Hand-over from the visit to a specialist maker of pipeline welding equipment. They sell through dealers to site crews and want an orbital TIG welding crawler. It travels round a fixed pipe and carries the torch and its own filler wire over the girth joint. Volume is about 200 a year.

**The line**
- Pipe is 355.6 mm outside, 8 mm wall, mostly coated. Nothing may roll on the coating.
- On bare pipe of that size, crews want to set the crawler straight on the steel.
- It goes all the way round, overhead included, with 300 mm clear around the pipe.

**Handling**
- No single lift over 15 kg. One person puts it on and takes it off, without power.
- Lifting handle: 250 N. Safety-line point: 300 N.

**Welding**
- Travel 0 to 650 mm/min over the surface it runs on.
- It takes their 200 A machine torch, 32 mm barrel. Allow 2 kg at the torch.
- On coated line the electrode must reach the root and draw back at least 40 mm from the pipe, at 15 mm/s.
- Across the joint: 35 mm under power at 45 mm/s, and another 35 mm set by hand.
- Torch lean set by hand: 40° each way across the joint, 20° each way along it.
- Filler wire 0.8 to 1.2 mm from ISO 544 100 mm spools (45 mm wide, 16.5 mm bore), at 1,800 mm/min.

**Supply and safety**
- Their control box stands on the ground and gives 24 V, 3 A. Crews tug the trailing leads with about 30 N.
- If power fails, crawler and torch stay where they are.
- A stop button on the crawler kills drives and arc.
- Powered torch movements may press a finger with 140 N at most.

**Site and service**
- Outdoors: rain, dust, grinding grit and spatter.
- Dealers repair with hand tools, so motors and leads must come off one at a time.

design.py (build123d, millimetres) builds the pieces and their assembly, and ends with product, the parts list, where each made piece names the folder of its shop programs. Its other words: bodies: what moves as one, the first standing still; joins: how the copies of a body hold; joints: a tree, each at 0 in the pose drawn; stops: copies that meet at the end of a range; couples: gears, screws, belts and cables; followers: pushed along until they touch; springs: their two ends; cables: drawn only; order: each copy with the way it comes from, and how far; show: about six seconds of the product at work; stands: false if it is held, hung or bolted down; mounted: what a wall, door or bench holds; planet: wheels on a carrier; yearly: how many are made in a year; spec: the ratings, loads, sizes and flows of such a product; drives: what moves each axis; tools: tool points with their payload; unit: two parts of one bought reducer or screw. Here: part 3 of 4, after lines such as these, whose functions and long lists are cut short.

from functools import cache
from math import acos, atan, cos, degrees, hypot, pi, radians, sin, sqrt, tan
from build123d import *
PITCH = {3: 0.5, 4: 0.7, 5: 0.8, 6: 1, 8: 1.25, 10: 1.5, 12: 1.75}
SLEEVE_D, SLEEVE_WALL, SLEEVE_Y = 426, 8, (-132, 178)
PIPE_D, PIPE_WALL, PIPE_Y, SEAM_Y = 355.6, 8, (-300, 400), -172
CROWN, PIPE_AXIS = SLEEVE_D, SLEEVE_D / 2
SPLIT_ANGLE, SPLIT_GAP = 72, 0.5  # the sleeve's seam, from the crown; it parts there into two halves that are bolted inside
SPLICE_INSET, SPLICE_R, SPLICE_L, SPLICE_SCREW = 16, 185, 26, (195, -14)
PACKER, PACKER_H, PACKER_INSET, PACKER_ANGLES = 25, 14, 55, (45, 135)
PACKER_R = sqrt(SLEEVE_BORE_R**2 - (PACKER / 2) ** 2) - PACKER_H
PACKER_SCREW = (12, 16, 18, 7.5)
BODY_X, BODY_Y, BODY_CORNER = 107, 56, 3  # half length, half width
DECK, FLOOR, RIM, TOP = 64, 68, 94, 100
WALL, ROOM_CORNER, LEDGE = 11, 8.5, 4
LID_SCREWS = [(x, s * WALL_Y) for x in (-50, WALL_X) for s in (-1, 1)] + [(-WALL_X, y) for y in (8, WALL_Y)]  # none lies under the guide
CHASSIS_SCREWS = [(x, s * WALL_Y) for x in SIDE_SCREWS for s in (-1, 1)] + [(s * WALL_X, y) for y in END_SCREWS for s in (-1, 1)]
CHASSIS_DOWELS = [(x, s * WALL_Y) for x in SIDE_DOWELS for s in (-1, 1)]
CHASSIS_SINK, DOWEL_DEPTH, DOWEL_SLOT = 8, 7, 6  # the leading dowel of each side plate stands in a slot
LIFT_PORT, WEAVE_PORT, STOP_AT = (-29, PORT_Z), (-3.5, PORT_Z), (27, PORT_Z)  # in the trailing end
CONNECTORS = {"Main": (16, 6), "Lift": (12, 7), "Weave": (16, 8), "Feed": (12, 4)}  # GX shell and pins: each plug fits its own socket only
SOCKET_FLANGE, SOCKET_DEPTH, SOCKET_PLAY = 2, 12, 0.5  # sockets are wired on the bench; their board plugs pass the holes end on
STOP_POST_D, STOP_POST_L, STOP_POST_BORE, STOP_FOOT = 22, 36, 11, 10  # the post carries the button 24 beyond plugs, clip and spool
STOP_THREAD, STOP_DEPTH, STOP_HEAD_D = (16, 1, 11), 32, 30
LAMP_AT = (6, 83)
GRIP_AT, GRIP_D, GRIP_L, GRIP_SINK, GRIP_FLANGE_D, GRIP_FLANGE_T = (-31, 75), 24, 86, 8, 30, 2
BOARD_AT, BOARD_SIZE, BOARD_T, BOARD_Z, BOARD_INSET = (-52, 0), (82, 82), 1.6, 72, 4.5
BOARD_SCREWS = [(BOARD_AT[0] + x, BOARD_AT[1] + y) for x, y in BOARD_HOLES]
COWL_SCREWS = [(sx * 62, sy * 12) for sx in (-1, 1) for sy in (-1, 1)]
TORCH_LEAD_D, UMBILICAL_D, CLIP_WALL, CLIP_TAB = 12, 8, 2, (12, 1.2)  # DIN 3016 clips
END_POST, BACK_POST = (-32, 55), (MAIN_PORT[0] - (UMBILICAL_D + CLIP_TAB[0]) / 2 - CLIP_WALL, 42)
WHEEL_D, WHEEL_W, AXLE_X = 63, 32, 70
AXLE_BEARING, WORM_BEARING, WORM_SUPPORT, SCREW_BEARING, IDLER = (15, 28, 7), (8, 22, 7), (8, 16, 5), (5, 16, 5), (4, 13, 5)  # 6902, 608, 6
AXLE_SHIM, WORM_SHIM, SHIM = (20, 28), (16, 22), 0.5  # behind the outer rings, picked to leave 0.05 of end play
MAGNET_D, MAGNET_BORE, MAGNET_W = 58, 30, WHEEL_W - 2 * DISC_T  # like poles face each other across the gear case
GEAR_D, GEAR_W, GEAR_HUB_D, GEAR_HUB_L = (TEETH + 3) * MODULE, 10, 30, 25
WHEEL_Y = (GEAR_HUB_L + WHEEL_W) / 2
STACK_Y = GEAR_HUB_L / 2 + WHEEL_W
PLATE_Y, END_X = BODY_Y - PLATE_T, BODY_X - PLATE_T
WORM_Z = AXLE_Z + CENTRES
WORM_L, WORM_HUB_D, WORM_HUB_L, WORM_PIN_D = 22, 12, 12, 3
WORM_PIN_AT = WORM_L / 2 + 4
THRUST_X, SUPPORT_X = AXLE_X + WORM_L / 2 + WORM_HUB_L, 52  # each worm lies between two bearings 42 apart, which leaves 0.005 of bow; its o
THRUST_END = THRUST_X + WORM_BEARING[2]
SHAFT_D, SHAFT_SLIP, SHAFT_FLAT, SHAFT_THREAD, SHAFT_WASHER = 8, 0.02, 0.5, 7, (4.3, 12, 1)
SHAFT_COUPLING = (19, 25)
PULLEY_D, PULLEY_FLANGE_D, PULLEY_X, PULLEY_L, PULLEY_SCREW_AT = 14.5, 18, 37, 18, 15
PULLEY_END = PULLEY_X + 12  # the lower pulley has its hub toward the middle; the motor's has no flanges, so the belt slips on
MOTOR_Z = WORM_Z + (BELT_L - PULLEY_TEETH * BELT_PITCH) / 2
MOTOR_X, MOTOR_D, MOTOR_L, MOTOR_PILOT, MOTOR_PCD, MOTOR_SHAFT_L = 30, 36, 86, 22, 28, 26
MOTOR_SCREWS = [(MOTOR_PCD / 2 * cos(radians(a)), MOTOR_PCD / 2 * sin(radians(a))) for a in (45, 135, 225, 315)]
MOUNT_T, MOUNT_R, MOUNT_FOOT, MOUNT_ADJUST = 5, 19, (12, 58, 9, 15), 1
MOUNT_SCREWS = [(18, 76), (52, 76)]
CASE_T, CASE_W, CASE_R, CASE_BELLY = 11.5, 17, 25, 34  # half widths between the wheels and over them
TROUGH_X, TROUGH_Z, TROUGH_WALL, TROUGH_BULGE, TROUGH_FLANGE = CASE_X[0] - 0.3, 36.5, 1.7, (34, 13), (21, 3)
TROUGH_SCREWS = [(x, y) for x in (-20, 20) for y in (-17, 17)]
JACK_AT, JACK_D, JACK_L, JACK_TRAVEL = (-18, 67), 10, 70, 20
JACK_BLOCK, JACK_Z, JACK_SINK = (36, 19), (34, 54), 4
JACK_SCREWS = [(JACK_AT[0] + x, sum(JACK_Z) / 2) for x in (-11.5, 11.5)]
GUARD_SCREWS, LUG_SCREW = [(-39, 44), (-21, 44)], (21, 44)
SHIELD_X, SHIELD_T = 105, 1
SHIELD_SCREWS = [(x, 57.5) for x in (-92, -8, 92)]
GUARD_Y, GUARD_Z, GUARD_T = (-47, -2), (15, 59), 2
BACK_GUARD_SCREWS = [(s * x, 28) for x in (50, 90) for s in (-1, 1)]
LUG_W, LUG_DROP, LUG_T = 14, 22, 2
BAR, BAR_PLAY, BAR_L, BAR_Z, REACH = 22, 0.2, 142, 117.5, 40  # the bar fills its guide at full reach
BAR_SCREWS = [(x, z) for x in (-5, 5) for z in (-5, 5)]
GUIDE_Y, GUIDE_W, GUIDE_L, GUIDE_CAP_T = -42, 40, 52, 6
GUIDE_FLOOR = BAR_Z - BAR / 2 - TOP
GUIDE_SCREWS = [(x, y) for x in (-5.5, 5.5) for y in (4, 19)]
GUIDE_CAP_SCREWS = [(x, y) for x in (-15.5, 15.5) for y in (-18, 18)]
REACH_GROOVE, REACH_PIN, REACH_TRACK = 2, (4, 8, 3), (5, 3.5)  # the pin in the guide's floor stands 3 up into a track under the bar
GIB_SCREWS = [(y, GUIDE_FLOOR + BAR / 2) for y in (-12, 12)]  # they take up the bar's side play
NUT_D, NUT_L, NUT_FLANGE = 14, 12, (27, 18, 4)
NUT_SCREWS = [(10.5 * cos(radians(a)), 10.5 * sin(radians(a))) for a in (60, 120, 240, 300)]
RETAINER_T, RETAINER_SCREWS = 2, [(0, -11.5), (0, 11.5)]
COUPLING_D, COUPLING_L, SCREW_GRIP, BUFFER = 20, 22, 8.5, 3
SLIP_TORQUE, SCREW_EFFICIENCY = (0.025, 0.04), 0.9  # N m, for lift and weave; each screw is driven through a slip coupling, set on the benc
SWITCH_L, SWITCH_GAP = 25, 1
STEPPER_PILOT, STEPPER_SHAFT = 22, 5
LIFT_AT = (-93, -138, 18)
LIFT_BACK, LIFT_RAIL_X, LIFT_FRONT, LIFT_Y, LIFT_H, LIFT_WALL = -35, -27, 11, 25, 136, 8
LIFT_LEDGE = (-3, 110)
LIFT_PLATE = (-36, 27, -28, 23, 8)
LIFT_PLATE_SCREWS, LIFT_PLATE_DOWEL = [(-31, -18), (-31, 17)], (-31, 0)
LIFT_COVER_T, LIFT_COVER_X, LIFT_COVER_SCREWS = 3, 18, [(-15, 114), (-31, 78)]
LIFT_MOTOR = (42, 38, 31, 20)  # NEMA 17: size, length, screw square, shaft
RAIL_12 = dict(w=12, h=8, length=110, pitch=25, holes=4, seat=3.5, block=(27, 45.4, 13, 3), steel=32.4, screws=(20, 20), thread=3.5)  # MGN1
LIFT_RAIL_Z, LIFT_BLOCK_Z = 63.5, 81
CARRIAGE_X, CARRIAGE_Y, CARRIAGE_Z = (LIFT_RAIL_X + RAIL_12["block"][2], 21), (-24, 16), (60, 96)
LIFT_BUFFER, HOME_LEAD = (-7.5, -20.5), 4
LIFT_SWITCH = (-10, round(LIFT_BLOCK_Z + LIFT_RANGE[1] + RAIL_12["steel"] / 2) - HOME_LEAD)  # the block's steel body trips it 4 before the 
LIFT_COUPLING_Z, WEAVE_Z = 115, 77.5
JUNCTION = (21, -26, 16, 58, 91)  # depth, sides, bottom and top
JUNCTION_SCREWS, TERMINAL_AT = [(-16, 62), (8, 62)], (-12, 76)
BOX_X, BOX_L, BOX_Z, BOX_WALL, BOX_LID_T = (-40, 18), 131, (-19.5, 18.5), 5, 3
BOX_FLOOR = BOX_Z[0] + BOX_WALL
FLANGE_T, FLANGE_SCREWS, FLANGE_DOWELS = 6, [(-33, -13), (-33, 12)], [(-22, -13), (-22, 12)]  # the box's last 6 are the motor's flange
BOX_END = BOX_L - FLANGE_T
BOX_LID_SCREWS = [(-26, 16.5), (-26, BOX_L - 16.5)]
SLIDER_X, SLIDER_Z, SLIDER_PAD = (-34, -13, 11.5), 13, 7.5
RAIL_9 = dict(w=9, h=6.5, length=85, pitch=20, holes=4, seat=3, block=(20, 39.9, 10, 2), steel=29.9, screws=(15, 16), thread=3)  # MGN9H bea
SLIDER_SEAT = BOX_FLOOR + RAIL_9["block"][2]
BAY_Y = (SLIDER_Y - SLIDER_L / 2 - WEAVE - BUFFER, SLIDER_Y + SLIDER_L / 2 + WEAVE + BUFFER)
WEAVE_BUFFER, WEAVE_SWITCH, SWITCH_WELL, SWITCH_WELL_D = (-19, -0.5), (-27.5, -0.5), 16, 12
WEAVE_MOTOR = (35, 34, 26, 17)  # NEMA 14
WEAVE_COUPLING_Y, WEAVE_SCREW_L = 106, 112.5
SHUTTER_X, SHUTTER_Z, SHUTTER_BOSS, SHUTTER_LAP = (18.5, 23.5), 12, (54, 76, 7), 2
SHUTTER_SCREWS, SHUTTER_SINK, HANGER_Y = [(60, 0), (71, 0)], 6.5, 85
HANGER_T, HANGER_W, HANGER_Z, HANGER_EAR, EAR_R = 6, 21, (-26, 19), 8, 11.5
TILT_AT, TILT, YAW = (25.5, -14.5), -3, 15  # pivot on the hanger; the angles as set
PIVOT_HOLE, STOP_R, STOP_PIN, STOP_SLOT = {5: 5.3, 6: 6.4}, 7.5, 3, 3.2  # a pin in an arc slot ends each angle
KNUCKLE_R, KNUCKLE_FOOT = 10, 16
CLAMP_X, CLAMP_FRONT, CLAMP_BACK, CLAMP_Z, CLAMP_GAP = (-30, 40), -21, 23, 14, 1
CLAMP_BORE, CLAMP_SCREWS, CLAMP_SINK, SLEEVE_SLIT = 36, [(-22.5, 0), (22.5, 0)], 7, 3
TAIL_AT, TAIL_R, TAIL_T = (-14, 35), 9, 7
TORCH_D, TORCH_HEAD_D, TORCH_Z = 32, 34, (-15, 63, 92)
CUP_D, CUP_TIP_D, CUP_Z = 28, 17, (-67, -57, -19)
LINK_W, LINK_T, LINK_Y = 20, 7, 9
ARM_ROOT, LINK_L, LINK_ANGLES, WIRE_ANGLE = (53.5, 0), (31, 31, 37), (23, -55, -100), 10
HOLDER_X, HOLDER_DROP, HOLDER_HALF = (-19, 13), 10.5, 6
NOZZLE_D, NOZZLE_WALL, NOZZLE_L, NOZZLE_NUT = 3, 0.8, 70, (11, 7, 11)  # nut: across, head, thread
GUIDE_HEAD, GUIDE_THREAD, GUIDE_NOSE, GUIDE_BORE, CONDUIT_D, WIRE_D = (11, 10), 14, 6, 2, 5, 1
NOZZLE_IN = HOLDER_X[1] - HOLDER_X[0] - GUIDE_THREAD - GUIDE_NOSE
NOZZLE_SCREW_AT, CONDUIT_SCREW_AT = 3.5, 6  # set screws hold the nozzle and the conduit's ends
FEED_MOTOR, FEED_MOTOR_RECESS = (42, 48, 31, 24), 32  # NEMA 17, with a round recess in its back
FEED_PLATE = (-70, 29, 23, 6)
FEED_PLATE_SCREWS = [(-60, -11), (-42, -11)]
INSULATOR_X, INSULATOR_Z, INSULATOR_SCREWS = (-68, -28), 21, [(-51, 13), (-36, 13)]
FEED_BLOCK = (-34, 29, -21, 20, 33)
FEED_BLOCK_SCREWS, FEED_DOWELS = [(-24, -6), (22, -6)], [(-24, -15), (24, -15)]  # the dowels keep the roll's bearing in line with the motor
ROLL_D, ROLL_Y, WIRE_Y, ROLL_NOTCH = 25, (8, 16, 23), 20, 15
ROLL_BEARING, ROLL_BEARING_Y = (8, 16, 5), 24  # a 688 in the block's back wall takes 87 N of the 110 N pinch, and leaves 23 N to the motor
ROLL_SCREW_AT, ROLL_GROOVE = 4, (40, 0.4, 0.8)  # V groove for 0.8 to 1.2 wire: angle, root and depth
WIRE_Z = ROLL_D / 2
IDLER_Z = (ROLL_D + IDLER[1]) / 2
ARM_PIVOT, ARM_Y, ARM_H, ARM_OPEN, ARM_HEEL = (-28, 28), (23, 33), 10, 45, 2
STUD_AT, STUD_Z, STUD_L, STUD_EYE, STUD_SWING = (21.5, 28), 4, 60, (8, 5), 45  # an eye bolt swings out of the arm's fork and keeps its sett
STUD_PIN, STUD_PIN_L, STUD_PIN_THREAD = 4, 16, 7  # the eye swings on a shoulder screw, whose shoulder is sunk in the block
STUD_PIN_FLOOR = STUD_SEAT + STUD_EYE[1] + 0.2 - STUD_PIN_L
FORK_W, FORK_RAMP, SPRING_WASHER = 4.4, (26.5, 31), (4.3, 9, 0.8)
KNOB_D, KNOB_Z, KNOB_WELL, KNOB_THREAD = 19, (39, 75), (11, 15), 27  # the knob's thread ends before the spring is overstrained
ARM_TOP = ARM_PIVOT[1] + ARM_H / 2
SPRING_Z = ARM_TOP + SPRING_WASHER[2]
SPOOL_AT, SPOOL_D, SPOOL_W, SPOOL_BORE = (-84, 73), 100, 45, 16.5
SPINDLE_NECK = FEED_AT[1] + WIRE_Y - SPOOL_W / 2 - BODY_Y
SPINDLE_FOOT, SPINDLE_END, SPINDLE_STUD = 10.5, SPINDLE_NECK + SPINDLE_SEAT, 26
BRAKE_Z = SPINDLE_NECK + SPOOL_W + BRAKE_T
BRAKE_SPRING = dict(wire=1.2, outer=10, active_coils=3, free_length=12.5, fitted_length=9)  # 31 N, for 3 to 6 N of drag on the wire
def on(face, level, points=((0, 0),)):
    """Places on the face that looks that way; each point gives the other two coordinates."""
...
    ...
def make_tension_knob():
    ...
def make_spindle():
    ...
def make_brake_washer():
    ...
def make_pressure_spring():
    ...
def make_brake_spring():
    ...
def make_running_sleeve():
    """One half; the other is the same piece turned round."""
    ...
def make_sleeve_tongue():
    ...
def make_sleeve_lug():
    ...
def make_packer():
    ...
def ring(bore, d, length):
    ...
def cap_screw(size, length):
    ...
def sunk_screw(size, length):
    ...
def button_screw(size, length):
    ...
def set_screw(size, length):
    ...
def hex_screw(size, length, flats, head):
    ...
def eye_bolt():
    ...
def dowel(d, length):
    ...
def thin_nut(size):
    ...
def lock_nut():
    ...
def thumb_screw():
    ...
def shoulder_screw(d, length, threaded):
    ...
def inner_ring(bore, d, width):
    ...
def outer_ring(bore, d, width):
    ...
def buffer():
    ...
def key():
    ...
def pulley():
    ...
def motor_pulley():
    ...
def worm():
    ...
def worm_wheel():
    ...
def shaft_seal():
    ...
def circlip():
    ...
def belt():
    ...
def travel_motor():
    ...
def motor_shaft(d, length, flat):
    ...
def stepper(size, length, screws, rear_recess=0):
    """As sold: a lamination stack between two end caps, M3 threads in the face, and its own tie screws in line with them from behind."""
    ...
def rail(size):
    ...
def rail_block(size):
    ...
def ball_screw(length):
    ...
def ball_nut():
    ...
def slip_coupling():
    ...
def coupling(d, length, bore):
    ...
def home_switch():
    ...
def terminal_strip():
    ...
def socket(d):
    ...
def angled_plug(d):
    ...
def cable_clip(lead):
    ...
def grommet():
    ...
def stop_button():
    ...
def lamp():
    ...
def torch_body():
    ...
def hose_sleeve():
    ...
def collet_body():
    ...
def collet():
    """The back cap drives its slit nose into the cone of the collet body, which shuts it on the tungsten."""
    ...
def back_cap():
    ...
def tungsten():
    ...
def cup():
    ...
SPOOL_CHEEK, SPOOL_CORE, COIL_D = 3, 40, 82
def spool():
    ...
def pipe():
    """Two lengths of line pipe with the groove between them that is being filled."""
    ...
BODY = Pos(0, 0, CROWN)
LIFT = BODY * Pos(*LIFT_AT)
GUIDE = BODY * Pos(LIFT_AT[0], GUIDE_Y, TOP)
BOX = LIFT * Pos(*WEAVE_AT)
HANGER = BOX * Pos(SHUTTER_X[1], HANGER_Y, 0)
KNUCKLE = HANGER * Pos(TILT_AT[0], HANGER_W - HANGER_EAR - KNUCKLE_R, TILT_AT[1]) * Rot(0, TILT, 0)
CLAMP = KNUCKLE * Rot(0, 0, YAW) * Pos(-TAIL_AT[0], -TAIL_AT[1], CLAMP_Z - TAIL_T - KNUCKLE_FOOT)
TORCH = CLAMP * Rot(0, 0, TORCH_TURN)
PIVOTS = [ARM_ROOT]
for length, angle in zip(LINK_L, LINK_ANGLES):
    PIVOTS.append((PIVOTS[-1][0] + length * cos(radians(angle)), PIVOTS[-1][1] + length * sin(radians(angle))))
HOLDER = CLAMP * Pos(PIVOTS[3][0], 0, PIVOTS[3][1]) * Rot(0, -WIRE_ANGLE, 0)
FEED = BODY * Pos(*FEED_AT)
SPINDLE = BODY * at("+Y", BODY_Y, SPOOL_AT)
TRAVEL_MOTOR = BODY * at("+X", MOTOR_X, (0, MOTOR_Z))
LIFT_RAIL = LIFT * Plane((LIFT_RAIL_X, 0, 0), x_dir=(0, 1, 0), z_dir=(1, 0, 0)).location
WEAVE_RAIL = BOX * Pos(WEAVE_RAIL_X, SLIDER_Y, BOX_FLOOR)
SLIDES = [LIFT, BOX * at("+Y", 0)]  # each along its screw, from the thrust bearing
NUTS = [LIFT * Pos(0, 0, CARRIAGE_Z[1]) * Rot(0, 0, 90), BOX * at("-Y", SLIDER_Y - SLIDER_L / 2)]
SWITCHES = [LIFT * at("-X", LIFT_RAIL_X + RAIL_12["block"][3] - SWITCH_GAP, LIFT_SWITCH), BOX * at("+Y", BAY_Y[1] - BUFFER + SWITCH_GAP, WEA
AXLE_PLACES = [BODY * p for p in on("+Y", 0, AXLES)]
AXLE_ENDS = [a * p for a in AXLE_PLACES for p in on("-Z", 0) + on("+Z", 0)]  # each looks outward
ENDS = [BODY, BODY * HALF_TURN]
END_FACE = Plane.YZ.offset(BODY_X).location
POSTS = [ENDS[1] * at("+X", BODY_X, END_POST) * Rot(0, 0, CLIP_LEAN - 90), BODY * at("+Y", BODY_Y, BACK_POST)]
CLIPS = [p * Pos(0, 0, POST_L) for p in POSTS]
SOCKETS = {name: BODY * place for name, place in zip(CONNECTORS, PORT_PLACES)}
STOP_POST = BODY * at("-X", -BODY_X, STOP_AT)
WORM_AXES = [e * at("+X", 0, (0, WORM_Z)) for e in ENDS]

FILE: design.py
JACK = BODY * at("+Z", JACK_Z[1] + JACK_TRAVEL, JACK_AT)
STUD = FEED * at("+Z", STUD_Z, STUD_AT)
HALVES = [Pos(0, 0, PIPE_AXIS) * Rot(0, SPLIT_ANGLE + a, 0) * at("+Y", 0) for a in (90, -90)]  # the upper one first
MOUTHS = [(SLEEVE_Y[0], 1), (SLEEVE_Y[1], -1)]  # and the way into the sleeve
PACKERS = [h * Rot(0, 0, a) * at("+X", 0, (0, y + s * PACKER_INSET)) for h in HALVES for y, s in MOUTHS for a in PACKER_ANGLES]
WIRE_GUIDES = [FEED * at("-X", FEED_BLOCK[0], (WIRE_Y, WIRE_Z)), FEED * at("+X", FEED_BLOCK[1], (WIRE_Y, WIRE_Z)), HOLDER * at("+X", HOLDER_X[1], (0, -HOLDER_DROP))]
NOZZLE = HOLDER * at("-X", HOLDER_X[0], (0, -HOLDER_DROP))


def splices(depth):
    """Places for a plate whose middle lies so far in from each mouth of the sleeve."""
    return [h * Pos(0, 0, y + s * depth - SLEEVE_WALL / 2) for h in HALVES for y, s in MOUTHS]


def put(frame, places, part):
    return [frame * p * part for p in places]


if __name__ == "__main__":
    end_plate, gear_case, guard, post = make_end_plate(), make_gear_case(), make_wheel_guard(), make_cable_post()
    axle, collar, disc, worm_shaft = make_axle(), make_axle_collar(), make_pole_disc(), make_worm_shaft()
    retainer, wire_guide = make_retainer(), make_wire_guide()
    half, packer, tongue, lug = make_running_sleeve(), make_packer(), make_sleeve_tongue(), make_sleeve_lug()
    assembly = Compound(children=[
        *[h * Pos(0, 0, SLEEVE_Y[0]) * half for h in HALVES],  # Running sleeve
        at("+Y", 0, (0, PIPE_AXIS)) * pipe(),  # Pipe-1
        *[p * Pos(0, 0, PACKER_R) * packer for p in PACKERS],  # Packer
        *[p * at("-Z", PIPE_D / 2 + PACKER_SCREW[3]) * hex_screw(*PACKER_SCREW) for p in PACKERS],  # Packer screw
        *[p * tongue for p in splices(SPLICE_INSET + SLEEVE_WALL / 2)],  # Sleeve tongue
        *[p * lug for p in splices(SPLICE_INSET + 1.5 * SLEEVE_WALL)],  # Sleeve lug
        *[h * at("-Z" if s > 0 else "+Z", y + s * SPLICE_INSET, SPLICE_SCREW) * cap_screw(6, 16) for h in HALVES for y, s in MOUTHS],  # Splice screw

        BODY * make_housing(),  # Housing-1
        BODY * Pos(0, -PLATE_Y, 0) * make_front_plate(),  # Front plate-1
        BODY * Pos(0, PLATE_Y, 0) * make_back_plate(),  # Back plate-1
        *[e * Pos(END_X, 0, 0) * end_plate for e in ENDS],  # End plate
        *put(BODY, on("+Z", DECK - 6, CHASSIS_DOWELS), dowel(4, 12)),  # Chassis dowel
        *put(BODY, on("+Z", RIM - CHASSIS_SINK, CHASSIS_SCREWS), cap_screw(4, 30)),  # Chassis screw
        *[e * gear_case for e in ENDS],  # Gear case
        *[e * Pos(0, 0, CASE_T) * shaft_seal() for e in AXLE_ENDS],  # Hub seal
        *put(BODY, on("+Z", FLOOR, DECK_SCREWS), sunk_screw(4, 10)),  # Case screw
        BODY * make_belt_guard(),  # Belt guard-1
        *put(BODY, on("-Z", DECK - TROUGH_FLANGE[1], TROUGH_SCREWS), cap_screw(3, 8)),  # Belt guard screw
        BODY * Pos(0, BODY_Y, 0) * make_jack_block(),  # Jack block-1
        *put(BODY, on("+Y", BODY_Y + JACK_BLOCK[1] - JACK_SINK, JACK_SCREWS), cap_screw(5, 25)),  # Jack block screw
        JACK * cap_screw(JACK_D, JACK_L),  # Jack screw-1
        BODY * Pos(0, 0, TOP) * make_lid(),  # Lid-1
        *put(BODY, on("+Z", TOP, LID_SCREWS), sunk_screw(4, 12)),  # Lid screw
        BODY * at("+X", 0, (0, MOTOR_Z)) * make_motor_cowl(),  # Motor cowl-1
        *put(BODY, on("-Z", RIM, COWL_SCREWS), sunk_screw(3, 12)),  # Cowl screw
        BODY * at("-Y", -BODY_Y) * make_heat_shield(),  # Heat shield-1
        *put(BODY, on("-Y", -BODY_Y - SHIELD_T, SHIELD_SCREWS), button_screw(3, 8)),  # Shield screw
        BODY * END_FACE * guard,  # Wheel guard-1
        BODY * Pos(-2 * BODY_X - GUARD_T, 0, 0) * END_FACE * guard,  # Wheel guard-2
        BODY * at("-Y", BODY_Y + GUARD_T) * make_back_guard(),  # Back guard-1
        *put(BODY, on("+X", BODY_X + GUARD_T, GUARD_SCREWS) + on("+X", BODY_X + GUARD_T + LUG_T, [LUG_SCREW]) + on("-X", -BODY_X - GUARD_T, GUARD_SCREWS + [LUG_SCREW]) + on("+Y", BODY_Y + GUARD_T, BACK_GUARD_SCREWS), button_screw(4, 10)),  # Guard screw
        BODY * END_FACE * Pos(*LUG_SCREW, GUARD_T) * make_tether_lug(),  # Tether lug-1
        BODY * at("+X", BODY_X, GRIP_AT) * make_grip_flange(),  # Grip flange-1
        BODY * at("+X", BODY_X + GRIP_FLANGE_T, GRIP_AT) * make_grip(),  # Grip-1
        BODY * at("+X", BODY_X + GRIP_FLANGE_T + GRIP_L - GRIP_SINK, GRIP_AT) * cap_screw(8, 90),  # Grip bolt-1
        *[p * post for p in POSTS],  # Cable post
        ENDS[1] * at("-X", END_X, END_POST) * sunk_screw(5, 16),  # Post screw-1
        BODY * at("-Y", PLATE_Y, BACK_POST) * sunk_screw(5, 16),  # Post screw-2
        CLIPS[0] * cable_clip(TORCH_LEAD_D),  # Torch lead clip-1
        CLIPS[1] * cable_clip(UMBILICAL_D),  # Umbilical clip-1
        *[c * Pos(0, 0, CLIP_TAB[1]) * button_screw(5, 8) for c in CLIPS],  # Clip screw

        *[p * axle for p in AXLE_PLACES],  # Axle
        *[p * key() for p in AXLE_PLACES],  # Key
        *[p * worm_wheel() for p in AXLE_PLACES],  # Worm wheel
        *[e * Pos(0, 0, GEAR_HUB_L / 2) * disc for e in AXLE_ENDS],  # Pole disc
        *[e * at("-Z", STACK_Y) * disc for e in AXLE_ENDS],  # Pole disc
        *[e * Pos(0, 0, WHEEL_Y - MAGNET_W / 2) * ring(MAGNET_BORE, MAGNET_D, MAGNET_W) for e in AXLE_ENDS],  # Ring magnet
        *[e * Pos(0, 0, STACK_Y) * collar for e in AXLE_ENDS],  # Axle collar
        *[e * Pos(0, 0, PLATE_Y) * inner_ring(*AXLE_BEARING) for e in AXLE_ENDS],  # Axle bearing inner
        *[e * Pos(0, 0, PLATE_Y) * outer_ring(*AXLE_BEARING) for e in AXLE_ENDS],  # Axle bearing outer
        *[e * Pos(0, 0, PLATE_Y + AXLE_BEARING[2]) * ring(*AXLE_SHIM, SHIM) for e in AXLE_ENDS],  # Axle shim
        *[w * worm_shaft for w in WORM_AXES],  # Worm shaft
        *[w * Pos(0, 0, AXLE_X) * worm() for w in WORM_AXES],  # Worm
        *[w * at("+Y", -WORM_HUB_D / 2, (0, AXLE_X + WORM_PIN_AT)) * ring(1.8, WORM_PIN_D, WORM_HUB_D) for w in WORM_AXES],  # Spring pin
        *[w * Pos(0, 0, THRUST_X) * inner_ring(*WORM_BEARING) for w in WORM_AXES],  # Worm bearing inner
        *[w * Pos(0, 0, THRUST_X) * outer_ring(*WORM_BEARING) for w in WORM_AXES],  # Worm bearing outer
        *[w * Pos(0, 0, SUPPORT_X) * inner_ring(*WORM_SUPPORT) for w in WORM_AXES],  # Worm support inner
        *[w * Pos(0, 0, SUPPORT_X) * outer_ring(*WORM_SUPPORT) for w in WORM_AXES],  # Worm support outer
        *[w * Pos(0, 0, THRUST_END) * ring(*SHAFT_WASHER) for w in WORM_AXES],  # Shaft washer
        *[w * Pos(0, 0, THRUST_END + SHAFT_WASHER[2]) * button_screw(4, 6) for w in WORM_AXES],  # Shaft screw
        *[w * Pos(0, 0, THRUST_END) * ring(*WORM_SHIM, SHIM) for w in WORM_AXES],  # Worm shim
        *[w * Pos(0, 0, THRUST_END + SHIM) * circlip() for w in WORM_AXES],  # Circlip
        WORM_AXES[0] * Pos(0, 0, -SHAFT_COUPLING[1] / 2) * coupling(*SHAFT_COUPLING, SHAFT_D),  # Shaft coupling-1
        BODY * at("-X", PULLEY_END, (0, WORM_Z)) * pulley(),  # Pulley-1
        BODY * at("+X", PULLEY_X, (0, MOTOR_Z)) * motor_pulley(),  # Motor pulley-1
        *put(BODY, on("+Y", SHAFT_D / 2 - SHAFT_FLAT + 4, [(PULLEY_END - PULLEY_SCREW_AT, WORM_Z), (PULLEY_X + PULLEY_SCREW_AT, MOTOR_Z)]), set_screw(3, 4)),  # Pulley screw
        BODY * Pos(PULLEY_X + 1.5, 0, (WORM_Z + MOTOR_Z) / 2) * belt(),  # Belt-1
        BODY * make_motor_mount(),  # Motor mount-1
        *put(BODY, on("-Y", 4.5 - BODY_Y, MOUNT_SCREWS), cap_screw(4, 14)),  # Mount screw
        TRAVEL_MOTOR * travel_motor(),  # Travel motor-1
        TRAVEL_MOTOR * motor_shaft(SHAFT_D, MOTOR_SHAFT_L, 1),  # Travel motor shaft-1
        *put(TRAVEL_MOTOR, on("+Z", MOUNT_T, MOTOR_SCREWS), button_screw(3, 10)),  # Travel motor screw

        BODY * Pos(*BOARD_AT, BOARD_Z) * make_board(),  # Board-1
        *put(BODY, on("+Z", BOARD_Z + BOARD_T, BOARD_SCREWS), button_screw(3, 8)),  # Board screw
        SOCKETS["Main"] * socket(CONNECTORS["Main"][0]),  # Main socket-1
        SOCKETS["Main"] * angled_plug(CONNECTORS["Main"][0]),  # Main plug-1
        SOCKETS["Lift"] * socket(CONNECTORS["Lift"][0]),  # Lift socket-1

        SOCKETS["Lift"] * angled_plug(CONNECTORS["Lift"][0]),  # Lift plug-1
        SOCKETS["Weave"] * socket(CONNECTORS["Weave"][0]),  # Weave socket-1
        SOCKETS["Weave"] * angled_plug(CONNECTORS["Weave"][0]),  # Weave plug-1
        SOCKETS["Feed"] * socket(CONNECTORS["Feed"][0]),  # Feed socket-1
        SOCKETS["Feed"] * angled_plug(CONNECTORS["Feed"][0]),  # Feed plug-1
        *[BODY * p * Pos(0, 0, SOCKET_FLANGE) * button_screw(3, 8) for p in PORT_SCREWS],  # Socket screw
        STOP_POST * make_stop_post(),  # Stop post-1
        STOP_POST * Pos(0, 0, STOP_POST_L) * stop_button(),  # Stop button-1
        BODY * at("+X", BODY_X, LAMP_AT) * lamp(),  # Lamp-1

        GUIDE * make_guide(),  # Guide-1
        *put(GUIDE, on("+Z", GUIDE_FLOOR, GUIDE_SCREWS), sunk_screw(4, 12)),  # Guide screw
        *put(GUIDE, on("-X", (BAR_PLAY - BAR) / 2 - 8, GIB_SCREWS), set_screw(5, 8)),  # Gib screw
        GUIDE * Pos(0, 0, GUIDE_FLOOR + BAR) * make_guide_cap(),  # Guide cap-1
        *put(GUIDE, on("+Z", GUIDE_FLOOR + BAR + GUIDE_CAP_T - 2.2, GUIDE_CAP_SCREWS), cap_screw(4, 10)),  # Guide cap screw
        GUIDE * Pos(0, 0, GUIDE_FLOOR + REACH_PIN[2] - REACH_PIN[1]) * dowel(*REACH_PIN[:2]),  # Reach pin-1
        GUIDE * Pos(0, 0, GUIDE_FLOOR + BAR - REACH_GROOVE + 12) * thumb_screw(),  # Reach knob-1
        LIFT * Pos(0, BAR_END, BAR_Z - LIFT_AT[2]) * make_reach_bar(),  # Reach bar-1
        *put(LIFT * Pos(0, 0, BAR_Z - LIFT_AT[2]), on("-Y", LIFT_Y - LIFT_WALL, BAR_SCREWS), sunk_screw(4, 16)),  # Bar screw

        LIFT * make_lift_housing(),  # Lift housing-1
        LIFT * Pos(0, 0, LIFT_H) * make_lift_plate(),  # Lift plate-1
        LIFT * at("+Z", LIFT_H - 6, LIFT_PLATE_DOWEL) * dowel(4, 12),  # Lift dowel-1
        *put(LIFT, on("+Z", LIFT_H + LIFT_PLATE[4] - 4.5, LIFT_PLATE_SCREWS), cap_screw(4, 12)),  # Lift plate screw
        LIFT * at("-Y", -LIFT_Y) * make_lift_cover(),  # Lift cover-1
        *put(LIFT, on("-Y", -LIFT_Y - LIFT_COVER_T, LIFT_COVER_SCREWS), sunk_screw(3, 8)),  # Lift cover screw
        LIFT * at("-Z", LIFT_H + LIFT_PLATE[4]) * stepper(*LIFT_MOTOR[:3]),  # Lift motor-1
        LIFT * at("-Z", LIFT_H + LIFT_PLATE[4]) * motor_shaft(STEPPER_SHAFT, LIFT_MOTOR[3], 0),  # Lift motor shaft-1
        *put(LIFT, on("-Z", LIFT_H + 3.5, square(LIFT_MOTOR[2])), cap_screw(3, 8)),  # Lift motor screw
        LIFT_RAIL * Pos(0, LIFT_RAIL_Z, 0) * rail(RAIL_12),  # Lift rail-1
        LIFT_RAIL * Pos(0, LIFT_BLOCK_Z, 0) * rail_block(RAIL_12),  # Lift block-1
        *put(LIFT_RAIL, on("+Z", RAIL_12["seat"], [(0, LIFT_RAIL_Z + y) for y in rail_holes(RAIL_12)]), cap_screw(3, 10)),  # Lift rail screw
        LIFT * make_lift_carriage(),  # Lift carriage-1
        *put(LIFT, on("+X", CARRIAGE_X[0] + LIFT_BLOCK_GRIP, LIFT_BLOCK_SCREWS), cap_screw(3, 30)),  # Lift block screw
        LIFT * ball_screw(LIFT_COUPLING_Z + SCREW_GRIP),  # Lift screw-1
        NUTS[0] * ball_nut(),  # Lift nut-1
        LIFT * at("-Z", LIFT_WALL, LIFT_BUFFER) * buffer(),  # Buffer-1
        LIFT * at("+Z", LIFT_LEDGE[1], LIFT_BUFFER) * buffer(),  # Buffer-2
        LIFT * Pos(LIFT_BACK, 0, 0) * make_junction_box(),  # Junction box-1
        *put(LIFT, on("-X", LIFT_BACK - JUNCTION[0] + 7, JUNCTION_SCREWS), cap_screw(3, 20)),  # Junction screw
        *put(LIFT, on("-X", LIFT_BACK - JUNCTION[0], GROMMETS), grommet()),  # Grommet
        LIFT * at("-X", LIFT_BACK, TERMINAL_AT) * terminal_strip(),  # Terminal strip-1
        LIFT * at("-X", LIFT_BACK - 6, TERMINAL_AT) * cap_screw(3, 12),  # Terminal screw-1

        BOX * make_weave_box(),  # Weave box-1
        *put(BOX, on("-X", BOX_X[0] + 4, BOX_DOWELS), dowel(3, 10)),  # Box dowel
        *put(BOX, on("+X", BOX_X[0] + BOX_WALL, BOX_SCREWS), sunk_screw(4, 12)),  # Box screw
        BOX * Pos(0, 0, BOX_Z[1]) * make_weave_lid(),  # Weave lid-1
        *put(BOX, on("+Z", BOX_Z[1] + BOX_LID_T, BOX_LID_SCREWS), button_screw(3, 8)),  # Weave lid screw
        BOX * Pos(0, BOX_END, 0) * make_weave_flange(),  # Weave flange-1
        *put(BOX, on("+Y", BOX_END - 5, FLANGE_DOWELS), dowel(3, 10)),  # Flange dowel
        *put(BOX, on("+Y", BOX_L, FLANGE_SCREWS), sunk_screw(4, 16)),  # Flange screw
        BOX * at("-Y", BOX_L) * stepper(*WEAVE_MOTOR[:3]),  # Weave motor-1
        BOX * at("-Y", BOX_L) * motor_shaft(STEPPER_SHAFT, WEAVE_MOTOR[3], 0),  # Weave motor shaft-1
        *put(BOX, on("-Y", BOX_END, square(WEAVE_MOTOR[2])), sunk_screw(3, 10)),  # Weave motor screw
        WEAVE_RAIL * rail(RAIL_9),  # Weave rail-1
        WEAVE_RAIL * rail_block(RAIL_9),  # Weave block-1
        *put(BOX, on("+Z", BOX_FLOOR + RAIL_9["seat"], WEAVE_RAIL_SCREWS), cap_screw(3, 8)),  # Weave rail screw
        BOX * make_weave_slider(),  # Weave slider-1
        *put(BOX, on("+Z", SLIDER_SEAT + SLIDER_PAD, WEAVE_BLOCK_SCREWS), cap_screw(3, 10)),  # Weave block screw
        SLIDES[1] * ball_screw(WEAVE_SCREW_L),  # Weave screw-1
        NUTS[1] * ball_nut(),  # Weave nut-1
        BOX * at("-Y", BAY_Y[0], WEAVE_BUFFER) * buffer(),  # Buffer-3
        BOX * at("+Y", BAY_Y[1], WEAVE_BUFFER) * buffer(),  # Buffer-4
        BOX * make_weave_plate(),  # Weave plate-1
        *put(BOX, on("+X", SHUTTER_X[1] - SHUTTER_SINK, SHUTTER_SCREWS), cap_screw(4, 12)),  # Weave plate screw

        *[n * p * cap_screw(3, 8) for n in NUTS for p in on("+Z", NUT_FLANGE[2], NUT_SCREWS)],  # Nut screw
        *[s * inner_ring(*SCREW_BEARING) for s in SLIDES],  # Screw bearing inner
        *[s * outer_ring(*SCREW_BEARING) for s in SLIDES],  # Screw bearing outer
        *[s * at("-Z", 0) * thin_nut(5) for s in SLIDES],  # Bearing nut
        *[s * at("-Z", 0) * retainer for s in SLIDES],  # Retainer
        *[s * p * button_screw(3, 8) for s in SLIDES for p in on("-Z", -RETAINER_T, RETAINER_SCREWS)],  # Retainer screw
        *[s * Pos(0, 0, z) * slip_coupling() for s, z in zip(SLIDES, (LIFT_COUPLING_Z, WEAVE_COUPLING_Y))],  # Coupling
        *[s * home_switch() for s in SWITCHES],  # Home switch
        LIFT * at("-X", LIFT_BACK, LIFT_SWITCH) * thin_nut(5),  # Switch nut-1
        BOX * at("+Y", BOX_L - SWITCH_WELL, WEAVE_SWITCH) * thin_nut(5),  # Switch nut-2

        HANGER * make_hanger(),  # Hanger-1
        KNUCKLE * make_knuckle(),  # Knuckle-1
        *put(HANGER, on("+X", HANGER_T) + on("+Y", HANGER_W, [TILT_AT]), ring(6.4, 12, 1.6)),  # Angle washer
        HANGER * at("+X", -7, (STOP_R, 0)) * dowel(STOP_PIN, 12),  # Stop pin-1
        KNUCKLE * at("+Y", KNUCKLE_R - 5.5, (0, -STOP_R)) * dowel(STOP_PIN, 12),  # Stop pin-2
        HANGER * at("+X", HANGER_T + 1.6) * cap_screw(6, 16),  # Work angle screw-1
        HANGER * at("+Y", HANGER_W + 1.6, TILT_AT) * cap_screw(6, 20),  # Travel angle screw-1
        CLAMP * make_clamp_back(),  # Clamp back-1
        CLAMP * at("-Z", -CLAMP_Z, TAIL_AT) * cap_screw(5, 14),  # Knuckle screw-1
        CLAMP * make_clamp_cap(),  # Clamp cap-1
        *put(CLAMP, on("-Y", CLAMP_FRONT + CLAMP_SINK, CLAMP_SCREWS), cap_screw(5, 25)),  # Clamp screw
        CLAMP * Rot(0, 0, 90) * make_torch_sleeve(),  # Torch sleeve-1
        TORCH * torch_body(),  # Torch-1
        TORCH * hose_sleeve(),  # Torch hose sleeve-1
        TORCH * collet_body(),  # Collet body-1
        TORCH * collet(),  # Collet-1
        TORCH * tungsten(),  # Tungsten-1
        TORCH * back_cap(),  # Back cap-1
        TORCH * cup(),  # Cup-1

        CLAMP * at("-Y", LINK_Y + LINK_T, PIVOTS[0]) * Rot(0, 0, LINK_ANGLES[0]) * make_upper_link(),  # Upper link-1
        CLAMP * at("-Y", LINK_Y + 2 * LINK_T, PIVOTS[1]) * Rot(0, 0, LINK_ANGLES[1]) * make_middle_link(),  # Middle link-1
        CLAMP * at("-Y", LINK_Y + LINK_T, PIVOTS[2]) * Rot(0, 0, LINK_ANGLES[2]) * make_lower_link(),  # Lower link-1
        HOLDER * make_nozzle_holder(),  # Nozzle holder-1
        CLAMP * at("-Y", LINK_Y, PIVOTS[0]) * button_screw(5, 12),  # Link screw-1
        *put(CLAMP, on("+Y", LINK_Y + 2 * LINK_T, PIVOTS[1:3]), button_screw(5, 12)),  # Link screw
        HOLDER * at("-Y", LINK_Y - 5) * cap_screw(5, 12),  # Holder screw-1
        NOZZLE * make_nozzle_nut(),  # Nozzle nut-1
        NOZZLE * Pos(0, 0, -NOZZLE_IN) * make_nozzle(),  # Nozzle-1
        *[p * wire_guide for p in WIRE_GUIDES],  # Wire guide
        *[p * at("+Y", CONDUIT_D / 2 + 2.9, (0, CONDUIT_SCREW_AT)) * set_screw(3, 3) for p in WIRE_GUIDES],  # Conduit screw
        NOZZLE * at("+Y", NOZZLE_D / 2 + 4, (0, NOZZLE_SCREW_AT)) * set_screw(3, 4),  # Nozzle screw-1

        FEED * make_feeder_insulator(),  # Feeder insulator-1
        *put(FEED, on("+Y", -10, INSULATOR_SCREWS), cap_screw(4, 20)),  # Insulator screw
        FEED * make_feeder_plate(),  # Feeder plate-1
        *put(FEED, on("+Y", FEED_PLATE[3], FEED_PLATE_SCREWS), cap_screw(5, 16)),  # Feeder plate screw
        FEED * at("+Y", 0) * stepper(*FEED_MOTOR[:3], FEED_MOTOR_RECESS),  # Feed motor-1
        FEED * at("+Y", 0) * motor_shaft(STEPPER_SHAFT, FEED_MOTOR[3], -1),  # Feed motor shaft-1
        *put(FEED, on("+Y", FEED_PLATE[3], square(FEED_MOTOR[2])), sunk_screw(3, 10)),  # Feed motor screw
        FEED * make_feeder_block(),  # Feeder block-1
        *put(FEED, on("+Y", FEED_BLOCK[4] - 7, FEED_BLOCK_SCREWS), cap_screw(4, 25)),  # Feeder block screw
        *put(FEED, on("+Y", 0, FEED_DOWELS), dowel(4, 12)),  # Feeder dowel
        FEED * at("+Y", ROLL_Y[0]) * make_feed_roll(),  # Feed roll-1
        FEED * at("+Y", ROLL_BEARING_Y) * inner_ring(*ROLL_BEARING),  # Roll bearing inner-1
        FEED * at("+Y", ROLL_BEARING_Y) * outer_ring(*ROLL_BEARING),  # Roll bearing outer-1
        FEED * at("+Z", STEPPER_SHAFT / 2 - SHAFT_FLAT + 5, (0, ROLL_Y[0] + ROLL_SCREW_AT)) * set_screw(3, 5),  # Roll screw-1
        FEED * make_pressure_arm(),  # Pressure arm-1
        FEED * at("+Y", ARM_Y[0] - 0.1, ARM_PIVOT) * shoulder_screw(5, ARM_Y[1] - ARM_Y[0] + 0.2, 8),  # Arm pivot-1
        FEED * at("+Y", WIRE_Y - IDLER[2] / 2, (0, IDLER_Z)) * inner_ring(*IDLER),  # Idler inner-1
        FEED * at("+Y", WIRE_Y - IDLER[2] / 2, (0, IDLER_Z)) * outer_ring(*IDLER),  # Idler outer-1
        FEED * at("-Y", WIRE_Y - IDLER[2] / 2, (0, IDLER_Z)) * cap_screw(4, 12),  # Idler screw-1
        STUD * eye_bolt(),  # Tension stud-1
        FEED * at("+Y", STUD_PIN_FLOOR, (STUD_AT[0], STUD_Z)) * shoulder_screw(STUD_PIN, STUD_PIN_L, STUD_PIN_THREAD),  # Stud pin-1
        FEED * at("+Z", ARM_TOP, STUD_AT) * ring(*SPRING_WASHER),  # Spring washer-1
        FEED * at("+Z", SPRING_Z, STUD_AT) * make_pressure_spring(),  # Pressure spring-1
        FEED * at("+Z", KNOB_Z[0], STUD_AT) * make_tension_knob(),  # Tension knob-1

        SPINDLE * make_spindle(),  # Spindle-1
        SPINDLE * Pos(0, 0, SPINDLE_NECK) * spool(),  # Spool-1
        SPINDLE * Pos(0, 0, SPINDLE_NECK + SPOOL_CHEEK) * ring(SPOOL_CORE, COIL_D, SPOOL_W - 2 * SPOOL_CHEEK),  # Wire coil-1
        SPINDLE * Pos(0, 0, SPINDLE_NECK + SPOOL_W) * make_brake_washer(),  # Brake washer-1
        SPINDLE * Pos(0, 0, BRAKE_Z) * make_brake_spring(),  # Brake spring-1
        SPINDLE * Pos(0, 0, BRAKE_Z + BRAKE_SPRING["fitted_length"]) * lock_nut(),  # Brake nut-1
    ])


# ---------------------------------------------------------------- product

ALLOY, SHEET_ALLOY, STAINLESS, ACETAL, LAMINATE = "aluminium 6061-T6", "aluminium 5052-H32", "stainless steel 303", "acetal (POM)", "phenolic laminate"
CREAM, WHITE, BLACK, CLEAR, BLACK_PLASTIC = "#e6e2cf paint", "#f1f1ee paint", "#1d1e20 anodised aluminium", "aluminium", "black plastic"
MOTOR_BLACK = "#1d1e20 paint"


def made(name, material, finish):
    return {name: {"folder": name.lower().replace(" ", "_"), "material": material, "finish": finish, **({"threads": PLANNED[name]} if name in PLANNED else {})}}


def bought(name, what, material=None, finish=None, grams=None, **more):
    given = {"bought": what, "material": material, "finish": finish, "grams": grams, **more}
    return {name: {k: v for k, v in given.items() if v is not None}}


def thread(male, d, pitch, z0, z1, points=((0, 0),)):
    return [{"male": male, "d": d, "pitch": pitch, "from": [x, y, z0], "to": [x, y, z1]} for x, y in points]


def pair(name, moving, what, finish, grams, threads=None, moving_threads=None):
    """A bought unit: its fixed and its moving part."""
    return bought(name, what, "steel", finish, grams[0], threads=threads) | bought(moving, what, "steel", "steel", grams[1], threads=moving_threads)


def each(name, last, first=1):
    return [f"{name}-{k}" for k in range(first, last + 1)]


def spot(frame, *p):
    return [round(v, 3) for v in (frame * Pos(*p)).position]


def way(frame, *d):
    return [round(v, 5) for v in ((frame * Pos(*d)).position - frame.position).normalized()]


def hinge(name, fixed, moves, frame, point, axis, **more):
    return {"name": name, "type": "hinge", "on": fixed, "moves": moves, "at": spot(frame, *point), "axis": way(frame, *axis), **more}


def slide(name, fixed, moves, frame, axis, span, **more):
    return {**hinge(name, fixed, moves, frame, (0, 0, 0), axis, range=list(span), **more), "type": "slide"}


def step(copies, direction=None, travel=30, frame=BODY, **more):
    copies = [copies] if isinstance(copies, str) else copies
    return {"put": copies, **({"from": way(frame, *direction), "travel": travel} if direction else {}), **more}


def group(name, *steps):
    return {"group": name, "steps": list(steps)}


def tapped(place, d, pitch, depth):
    return {"male": False, "d": d, "pitch": pitch, "from": spot(place, 0, 0, 0), "to": spot(place, 0, 0, -depth)}


PLANNED = {
    "Wire guide": thread(True, 6, 1, -2, -GUIDE_THREAD),
    "Nozzle nut": thread(True, 6, 1, -2, -NOZZLE_NUT[2]),
    "Spindle": thread(True, 8, 1.25, -2, -SPINDLE_FOOT) + thread(True, 6, 1, SPINDLE_END + 3, SPINDLE_END + SPINDLE_STUD),
    "Stop post": thread(True, *STOP_THREAD[:2], -2, -STOP_FOOT) + thread(False, *STOP_THREAD[:2], STOP_POST_L, STOP_POST_L - STOP_THREAD[2] - 2),
    "Tension knob": thread(False, 4, 0.7, KNOB_WELL[1], KNOB_THREAD),
    "Housing": [tapped(at("+Y", BODY_Y, SPOOL_AT), 8, 1.25, WALL), tapped(at("-X", -BODY_X, STOP_AT), *STOP_THREAD[:2], WALL)],
    "Feeder block": [tapped(at(face, x, (WIRE_Y, WIRE_Z)), 6, 1, GUIDE_THREAD) for face, x in zip(("-X", "+X"), FEED_BLOCK)],
    "Nozzle holder": [tapped(at(face, x, (0, -HOLDER_DROP)), 6, 1, depth) for face, x, depth in zip(("-X", "+X"), HOLDER_X, (NOZZLE_NUT[2] + 1, GUIDE_THREAD + 1))],
    "Lift housing": [tapped(at("-X", LIFT_BACK, LIFT_SWITCH), 5, 0.5, LIFT_RAIL_X - LIFT_BACK)],
    "Weave box": [tapped(at("+Y", BOX_L - SWITCH_WELL, WEAVE_SWITCH), 5, 0.5, BOX_L - SWITCH_WELL - BAY_Y[1])],
}
X, Y, Z, XN, YN, ZN = (1, 0, 0), (0, 1, 0), (0, 0, 1), (-1, 0, 0), (0, -1, 0), (0, 0, -1)
FASTENERS = {  # set screws, bearing nuts, shaft screws, the idler's screw and the stop button with its post go in with medium thread locker
    "ISO4762 M3x8": ["Lift motor screw", "Weave rail screw", "Nut screw", "Belt guard screw"],
    "ISO4762 M3x10": ["Lift rail screw", "Weave block screw"],
    "ISO4762 M3x12": ["Terminal screw"],
    "ISO4762 M3x20": ["Junction screw"],
    "ISO4762 M3x30": ["Lift block screw"],
    "ISO4762 M4x10": ["Guide cap screw"],
    "ISO4762 M4x12": ["Lift plate screw", "Idler screw", "Weave plate screw"],
    "ISO4762 M4x14": ["Mount screw"],
    "ISO4762 M4x20": ["Insulator screw"],
    "ISO4762 M4x25": ["Feeder block screw"],
    "ISO4762 M4x30": ["Chassis screw"],
    "ISO4762 M5x12": ["Holder screw"],
    "ISO4762 M5x14": ["Knuckle screw"],
    "ISO4762 M5x16": ["Feeder plate screw"],
    "ISO4762 M5x25": ["Clamp screw", "Jack block screw"],
    "ISO4762 M6x16": ["Work angle screw", "Splice screw"],
    "ISO4762 M6x20": ["Travel angle screw"],
    "ISO4762 M8x90": ["Grip bolt"],
    "ISO4017 M12x16": ["Packer screw"],
    "ISO10642 M3x8": ["Lift cover screw"],
    "ISO10642 M3x10": ["Feed motor screw", "Weave motor screw"],
    "ISO10642 M3x12": ["Cowl screw"],
    "ISO10642 M4x10": ["Case screw"],
    "ISO10642 M4x12": ["Lid screw", "Guide screw", "Box screw"],
    "ISO10642 M4x16": ["Bar screw", "Flange screw"],
    "ISO10642 M5x16": ["Post screw"],
    "ISO7380 M3x8": ["Shield screw", "Board screw", "Retainer screw", "Socket screw", "Weave lid screw"],
    "ISO7380 M4x6": ["Shaft screw"],
    "ISO7380 M4x10": ["Guard screw"],
    "ISO7380 M3x10": ["Travel motor screw"],
    "ISO7380 M5x8": ["Clip screw"],
    "ISO7380 M5x12": ["Link screw"],
    "ISO4026 M3x3": ["Conduit screw"],
    "ISO4026 M3x4": ["Pulley screw", "Nozzle screw"],
    "ISO4026 M3x5": ["Roll screw"],
    "ISO4026 M5x8": ["Gib screw"],
    "ISO2338 3x10": ["Box dowel", "Flange dowel"],
    "ISO2338 4x8": ["Reach pin"],
    "ISO2338 4x12": ["Chassis dowel", "Lift dowel", "Feeder dowel"],
    "ISO4035 M5": ["Bearing nut"],
    "ISO4035 M5x0.5": ["Switch nut"],
    "ISO7089 M4": ["Spring washer"],
    "ISO7089 M6": ["Angle washer"],
    "ISO7040 M6": ["Brake nut"],  # its insert keeps the spool from undoing it
}
DARK_SCREWS = ("Clamp screw", "Mount screw", "Weave plate screw")
TORCH_NAME = "machine TIG torch 200 A, 32 mm barrel, with sleeved lead"
PIECES = [
    bought("Pipe", "line pipe 355.6 x 8, coated", "steel", "#2b2e33 paint", prop=True),
    *[made(n, "mild steel S235", "#8a5236 paint") for n in ("Running sleeve", "Packer", "Sleeve tongue", "Sleeve lug")],
    *[made(n, ALLOY, CREAM) for n in ("Housing", "Lid", "Front plate", "Back plate", "End plate")],
    made("Motor cowl", ALLOY, WHITE),
    made("Weave lid", SHEET_ALLOY, WHITE),
    *[made(n, SHEET_ALLOY, CREAM) for n in ("Wheel guard", "Back guard", "Lift cover")],
    made("Retainer", SHEET_ALLOY, BLACK),
    *[made(n, "stainless steel 304", "stainless steel") for n in ("Heat shield", "Tether lug", "Pressure spring", "Brake spring")],
    made("Nozzle", "stainless steel 420", "stainless steel"),
    *[made(n, ALLOY, CLEAR) for n in ("Gear case", "Motor mount", "Cable post", "Guide", "Reach bar", "Weave slider", "Hanger", "Knuckle", "Clamp back", "Clamp cap",
                                       "Upper link", "Middle link", "Lower link", "Feeder plate")],
    *[made(n, ALLOY, BLACK) for n in ("Guide cap", "Lift housing", "Lift plate", "Lift carriage", "Weave box", "Weave flange", "Weave plate", "Pressure arm", "Tension knob", "Nozzle nut", "Grip")],
    *[made(n, STAINLESS, "stainless steel") for n in ("Axle", "Axle collar", "Grip flange", "Spindle")],
    *[made(n, ACETAL, BLACK_PLASTIC) for n in ("Feeder block", "Brake washer")],
    *[made(n, LAMINATE, "#3a2c20 plastic") for n in ("Torch sleeve", "Feeder insulator")],
    made("Nozzle holder", LAMINATE, "#e9e7df plastic"),
    *[made(n, "PA12", BLACK_PLASTIC) for n in ("Junction box", "Belt guard")],
    made("Stop post", ALLOY, "#e8c21a anodised aluminium"),
    made("Jack block", "brass C360", "brass"),
    made("Pole disc", "mild steel S235", "nickel"),
    made("Worm shaft", "alloy steel 42CrMo4", "steel"),
    made("Feed roll", "case-hardening steel 16MnCr5", "blackened steel"),
    made("Wire guide", "brass C360", "nickel"),
    made("Board", "FR4", "green plastic"),
    *[bought(n, what, finish="blackened steel" if n in DARK_SCREWS else "stainless steel") for what, names in FASTENERS.items() for n in names],
    *[bought(f"{n} {part}", f"BEARING {size}") for n, size in (("Axle bearing", 6902), ("Worm bearing", 608), ("Worm support", 688), ("Screw bearing", 625), ("Idler", 624), ("Roll bearing", 688)) for part in ("inner", "outer")],
    bought("Buffer", "FOOT 6x3"),
    bought("Worm", "stock worm, module 1, one start, 16 across, case-hardened with ground flanks", "case-hardening steel 16MnCr5", "steel"),
    bought("Worm wheel", "stock throated worm wheel CuSn12, module 1, 40 teeth, bored 20 with keyway", "phosphor bronze", "bronze"),
    bought("Hub seal", "rotary shaft seal 30 x 45 x 4, NBR", "rubber NBR", "black rubber"),
    bought("Circlip", "internal circlip DIN 472 22x1", "spring steel", "blackened steel", flexible=True),
    bought("Shaft washer", "large washer ISO 7093 M4", "steel", "steel"),
    bought("Shaft coupling", "clamp beam coupling 19 x 25, bored 8 through, 1 N m", "aluminium", CLEAR, 14),
    bought("Tension stud", "eye bolt DIN 444 M4x60", "stainless steel", "stainless steel", threads=thread(True, 4, 0.7, STUD_L, STUD_L - 22)),
    bought("Jack screw", "socket cap screw 10 x 70, threaded up to the head, with nylon locking patch", "stainless steel", "stainless steel", threads=thread(True, JACK_D, PITCH[JACK_D], -JACK_L, 0)),
    bought("Stud pin", "shoulder screw 4 x 16, M3, with nylon locking patch", "stainless steel", "stainless steel", threads=thread(True, 3, 0.5, 0, -STUD_PIN_THREAD)),
    *[bought(n, f"rubber-lined P-clip DIN 3016, {d} x 12", "stainless steel", "black rubber", grams) for n, d, grams in (("Torch lead clip", TORCH_LEAD_D, 5), ("Umbilical clip", UMBILICAL_D, 4))],
    bought("Grommet", "membrane grommet for leads of 3 to 5 in a hole of 7", "rubber EPDM", "black rubber"),
    *[bought(n, f"shim ring DIN 988 {bore}x{d}x{SHIM}", "steel", "steel") for n, (bore, d) in (("Axle shim", AXLE_SHIM), ("Worm shim", WORM_SHIM))],
    bought("Stop pin", "hardened dowel pin ISO 8734 3x12", "bearing steel", "steel"),
    bought("Key", "parallel key DIN 6885 A 6x6x84, stainless", "stainless steel", "stainless steel"),
    bought("Spring pin", "spring pin ISO 8752 3x12", "spring steel", "blackened steel"),
    bought("Ring magnet", "neodymium ring magnet N42SH 58 x 30 x 16, axial", "steel", "nickel", 232),
    *[bought(n, f"timing pulley HTD 3M, 16 teeth, bore 8, {kind}", "aluminium", CLEAR, threads=[tapped(at("+Y", r, (0, PULLEY_SCREW_AT)), 3, 0.5, r - SHAFT_D / 2)])
      for n, kind, r in (("Pulley", "flanged", 8), ("Motor pulley", "plain", PULLEY_D / 2))],
    bought("Belt", "timing belt HTD 159-3M-9", "rubber", "black rubber"),
    pair("Travel motor", "Travel motor shaft", "DC motor 36 mm, 24 V 20 W, with 20:1 gearhead and encoder", "steel", (410, 18), thread(False, 3, 0.5, 0, -7, MOTOR_SCREWS)),
    pair("Lift motor", "Lift motor shaft", "stepper motor NEMA 17 x 38, 1.2 A, 0.36 N m", MOTOR_BLACK, (274, 6), thread(False, 3, 0.5, 0, -5, square(LIFT_MOTOR[2]))),
    pair("Weave motor", "Weave motor shaft", "stepper motor NEMA 14 x 34, 1 A, 0.18 N m", MOTOR_BLACK, (170, 5.5), thread(False, 3, 0.5, 0, -5, square(WEAVE_MOTOR[2]))),
    pair("Feed motor", "Feed motor shaft", "stepper motor NEMA 17 x 48, 0.85 A, 0.44 N m", MOTOR_BLACK, (358, 6.5), thread(False, 3, 0.5, 0, -5, square(FEED_MOTOR[2]))),
    *[pair(f"{n} rail", f"{n} block", what, "steel", grams, None, thread(False, 3, 0.5, r["block"][2], r["block"][2] - r["thread"], square(*r["screws"])))
      for n, what, grams, r in (("Lift", "miniature linear guide MGN12H x 110", (72, 54), RAIL_12), ("Weave", "miniature linear guide MGN9H x 85", (32, 26), RAIL_9))],
    *[pair(f"{n} screw", f"{n} nut", f"ball screw 8 x 2 with nut SFK0802, {length} long, ends machined", "steel", (grams, 22), thread(True, 5, 0.8, 0, -4))
      for n, length, grams in (("Lift", 128, 45), ("Weave", 117, 41))],
    bought("Coupling", f"flexible friction slip coupling {COUPLING_D} x {COUPLING_L}, clamp hubs bored 5, adjustable, set to {SLIP_TORQUE[0]} N m on the lift and {SLIP_TORQUE[1]} N m on the weave", "aluminium", "#2f6f8f paint", 20),
    bought("Home switch", "flush inductive proximity switch M5 x 0.5, 24 V NPN, 2 mm on steel and aluminium", "stainless steel", "stainless steel", 5, threads=thread(True, 5, 0.5, 0, SWITCH_L)),
    bought("Terminal strip", "terminal strip, 8 ways, 6 A", "PA6", "green plastic", 8),
    *[bought(f"{n} {part}", f"keyed round {kind} {part} GX{d}, {pins} pins, {7 if n == 'Main' else 3} A", material, "nickel", grams[d], threads=thread(male, d, 1, start, 8))
      for n, (d, pins) in CONNECTORS.items()
      for part, kind, material, grams, male, start in (("socket", "flange", "brass", {12: 8, 16: 14}, True, 2), ("plug", "angled", "zinc", {12: 12, 16: 32}, False, 2.5))],
    bought("Stop button", "latching emergency stop switch 16 mm, 24 V 5 A, normally closed", "PA6", "red plastic", 16, threads=thread(True, *STOP_THREAD[:2], 0, -STOP_THREAD[2])),
    bought("Lamp", "panel lamp 8 mm, 24 V LED", "brass", "blackened steel", 4, threads=thread(True, 8, 1.25, 0, -WALL)),
    bought("Reach knob", "knurled thumb screw DIN 653 M5x12", "stainless steel", "blackened steel", threads=thread(True, 5, 0.8, 0, -12)),
    bought("Arm pivot", "shoulder screw 5 x 10, M4", "stainless steel", "blackened steel", threads=thread(True, 4, 0.7, 0, -8)),
    bought("Torch", TORCH_NAME, "phenolic laminate", "#26272b plastic", 260, threads=thread(False, 10, 1, CUP_Z[2], -5) + thread(False, 10, 1, TORCH_Z[2], TORCH_Z[2] - 12)),  # copper in an insulating barrel
    bought("Torch hose sleeve", TORCH_NAME, "fabric", "#555b66 plastic", 45),
    bought("Collet body", "TIG gas lens collet body 2.4", "copper", "copper", threads=thread(True, 10, 1, CUP_Z[2], -7) + thread(True, 16, 1.5, CUP_Z[2], -31)),
    bought("Collet", "TIG collet 2.4", "copper", "copper", flexible=True),
    bought("Tungsten", "ceriated tungsten electrode 2.4 x 150", "steel", "steel"),
    bought("Back cap", "TIG back cap", "PA6", BLACK_PLASTIC, threads=thread(True, 10, 1, TORCH_Z[2], TORCH_Z[2] - 10)),
    bought("Cup", "alumina TIG cup no. 8, large", "ceramic", "#d9799b plastic", 35, threads=thread(False, 16, 1.5, CUP_Z[2], -31)),
    bought("Spool", "welding wire spool D100, 1 kg of 1.0 mm wire", "PS", BLACK_PLASTIC, 70),

    bought("Wire coil", "welding wire spool D100, 1 kg of 1.0 mm wire", "steel", "#4a3a38 paint", 1000),
]


def wheelset(k):
    ends = (2 * k - 1, 2 * k)
    return [f"{n}-{k}" for n in ("Axle", "Key", "Worm wheel")] + [f"{n}-{e}" for n in ("Pole disc", "Ring magnet", "Axle collar", "Axle bearing inner") for e in ends] + [f"Pole disc-{e + 4}" for e in ends]


def screw_set(k, name):
    return [f"{name} screw-1", f"{name} motor shaft-1", f"Coupling-{k}", f"Screw bearing inner-{k}", f"Bearing nut-{k}"]


def thrust_set(k):
    return [f"Screw bearing outer-{k}", f"Retainer-{k}", f"Home switch-{k}", f"Switch nut-{k}", *each("Retainer screw", 2 * k, 2 * k - 1), *each("Buffer", 2 * k, 2 * k - 1)]


BODIES = {
    "pipe": ["Pipe-1", *each("Running sleeve", 2), *each("Packer", 8), *each("Packer screw", 8), *each("Sleeve tongue", 4), *each("Sleeve lug", 4), *each("Splice screw", 4)],
    "carriage": ["Housing-1", "Front plate-1", "Back plate-1", *each("End plate", 2), *each("Chassis dowel", 4), *each("Chassis screw", 10), *each("Gear case", 2), *each("Hub seal", 4),
                 *each("Worm support outer", 2), *each("Circlip", 2), "Belt guard-1", *each("Belt guard screw", 4), "Jack block-1", *each("Jack block screw", 2), *each("Socket screw", 8), "Stop post-1",
                 *each("Case screw", 8), "Lid-1", *each("Lid screw", 6), "Motor cowl-1", *each("Cowl screw", 4), "Heat shield-1", *each("Shield screw", 3), *each("Wheel guard", 2),
                 "Back guard-1", *each("Guard screw", 10), "Tether lug-1", "Grip flange-1", "Grip-1", "Grip bolt-1", *each("Cable post", 2), *each("Post screw", 2), "Torch lead clip-1", "Umbilical clip-1", *each("Clip screw", 2),
                 *each("Axle bearing outer", 4), *each("Axle shim", 4), *each("Worm bearing outer", 2), *each("Worm shim", 2), "Belt-1", "Motor mount-1", *each("Mount screw", 2), "Travel motor-1", *each("Travel motor screw", 4),
                 "Board-1", *each("Board screw", 4), *[f"{n} {part}-1" for n in CONNECTORS for part in ("socket", "plug")], "Stop button-1", "Lamp-1",
                 "Guide-1", *each("Guide screw", 4), *each("Gib screw", 2), "Guide cap-1", *each("Guide cap screw", 4), "Reach pin-1", "Reach knob-1",
                 "Feeder insulator-1", *each("Insulator screw", 2), "Feeder plate-1", *each("Feeder plate screw", 2), "Feed motor-1", *each("Feed motor screw", 4), "Feeder block-1",
                 *each("Feeder block screw", 2), *each("Feeder dowel", 2), "Roll bearing outer-1", *each("Wire guide", 2), *each("Conduit screw", 2), "Arm pivot-1", "Stud pin-1",
                 "Spindle-1", "Brake spring-1", "Brake nut-1"],
    "front wheels": wheelset(1),
    "rear wheels": wheelset(2),
    "worm shaft": [*[copy for n in ("Worm shaft", "Worm", "Spring pin", "Worm bearing inner", "Worm support inner", "Shaft washer", "Shaft screw") for copy in each(n, 2)], "Shaft coupling-1", "Pulley-1", "Pulley screw-1"],
    "jack": ["Jack screw-1"],
    "travel rotor": ["Travel motor shaft-1", "Motor pulley-1", "Pulley screw-2"],
    "lift frame": ["Reach bar-1", *each("Bar screw", 4), "Lift housing-1", "Lift plate-1", "Lift dowel-1", *each("Lift plate screw", 2), "Lift cover-1", *each("Lift cover screw", 2),
                   "Lift motor-1", *each("Lift motor screw", 4), "Lift rail-1", *each("Lift rail screw", 4), "Junction box-1", *each("Grommet", 3), *each("Junction screw", 2), "Terminal strip-1",
                   "Terminal screw-1", *thrust_set(1)],
    "lift rotor": screw_set(1, "Lift"),
    "weave box": ["Lift block-1", "Lift carriage-1", *each("Lift block screw", 4), "Lift nut-1", *each("Nut screw", 4), "Weave box-1", *each("Box dowel", 2), *each("Box screw", 2),
                  "Weave flange-1", *each("Flange dowel", 2), *each("Flange screw", 2),
                  "Weave lid-1", *each("Weave lid screw", 2), "Weave motor-1", *each("Weave motor screw", 4), "Weave rail-1", *each("Weave rail screw", 4), *thrust_set(2)],
    "weave rotor": screw_set(2, "Weave"),
    "slider": ["Weave block-1", "Weave slider-1", *each("Weave block screw", 4), "Weave nut-1", *each("Nut screw", 8, 5), "Weave plate-1", *each("Weave plate screw", 2),
               "Work angle screw-1", "Angle washer-1", "Stop pin-1"],
    "hanger": ["Hanger-1"],
    "torch": ["Knuckle-1", "Stop pin-2", "Travel angle screw-1", "Angle washer-2", "Clamp back-1", "Knuckle screw-1", "Clamp cap-1", *each("Clamp screw", 2), "Torch sleeve-1", "Torch-1",
              "Torch hose sleeve-1", "Collet body-1", "Collet-1", "Tungsten-1", "Back cap-1", "Cup-1", "Link screw-1"],
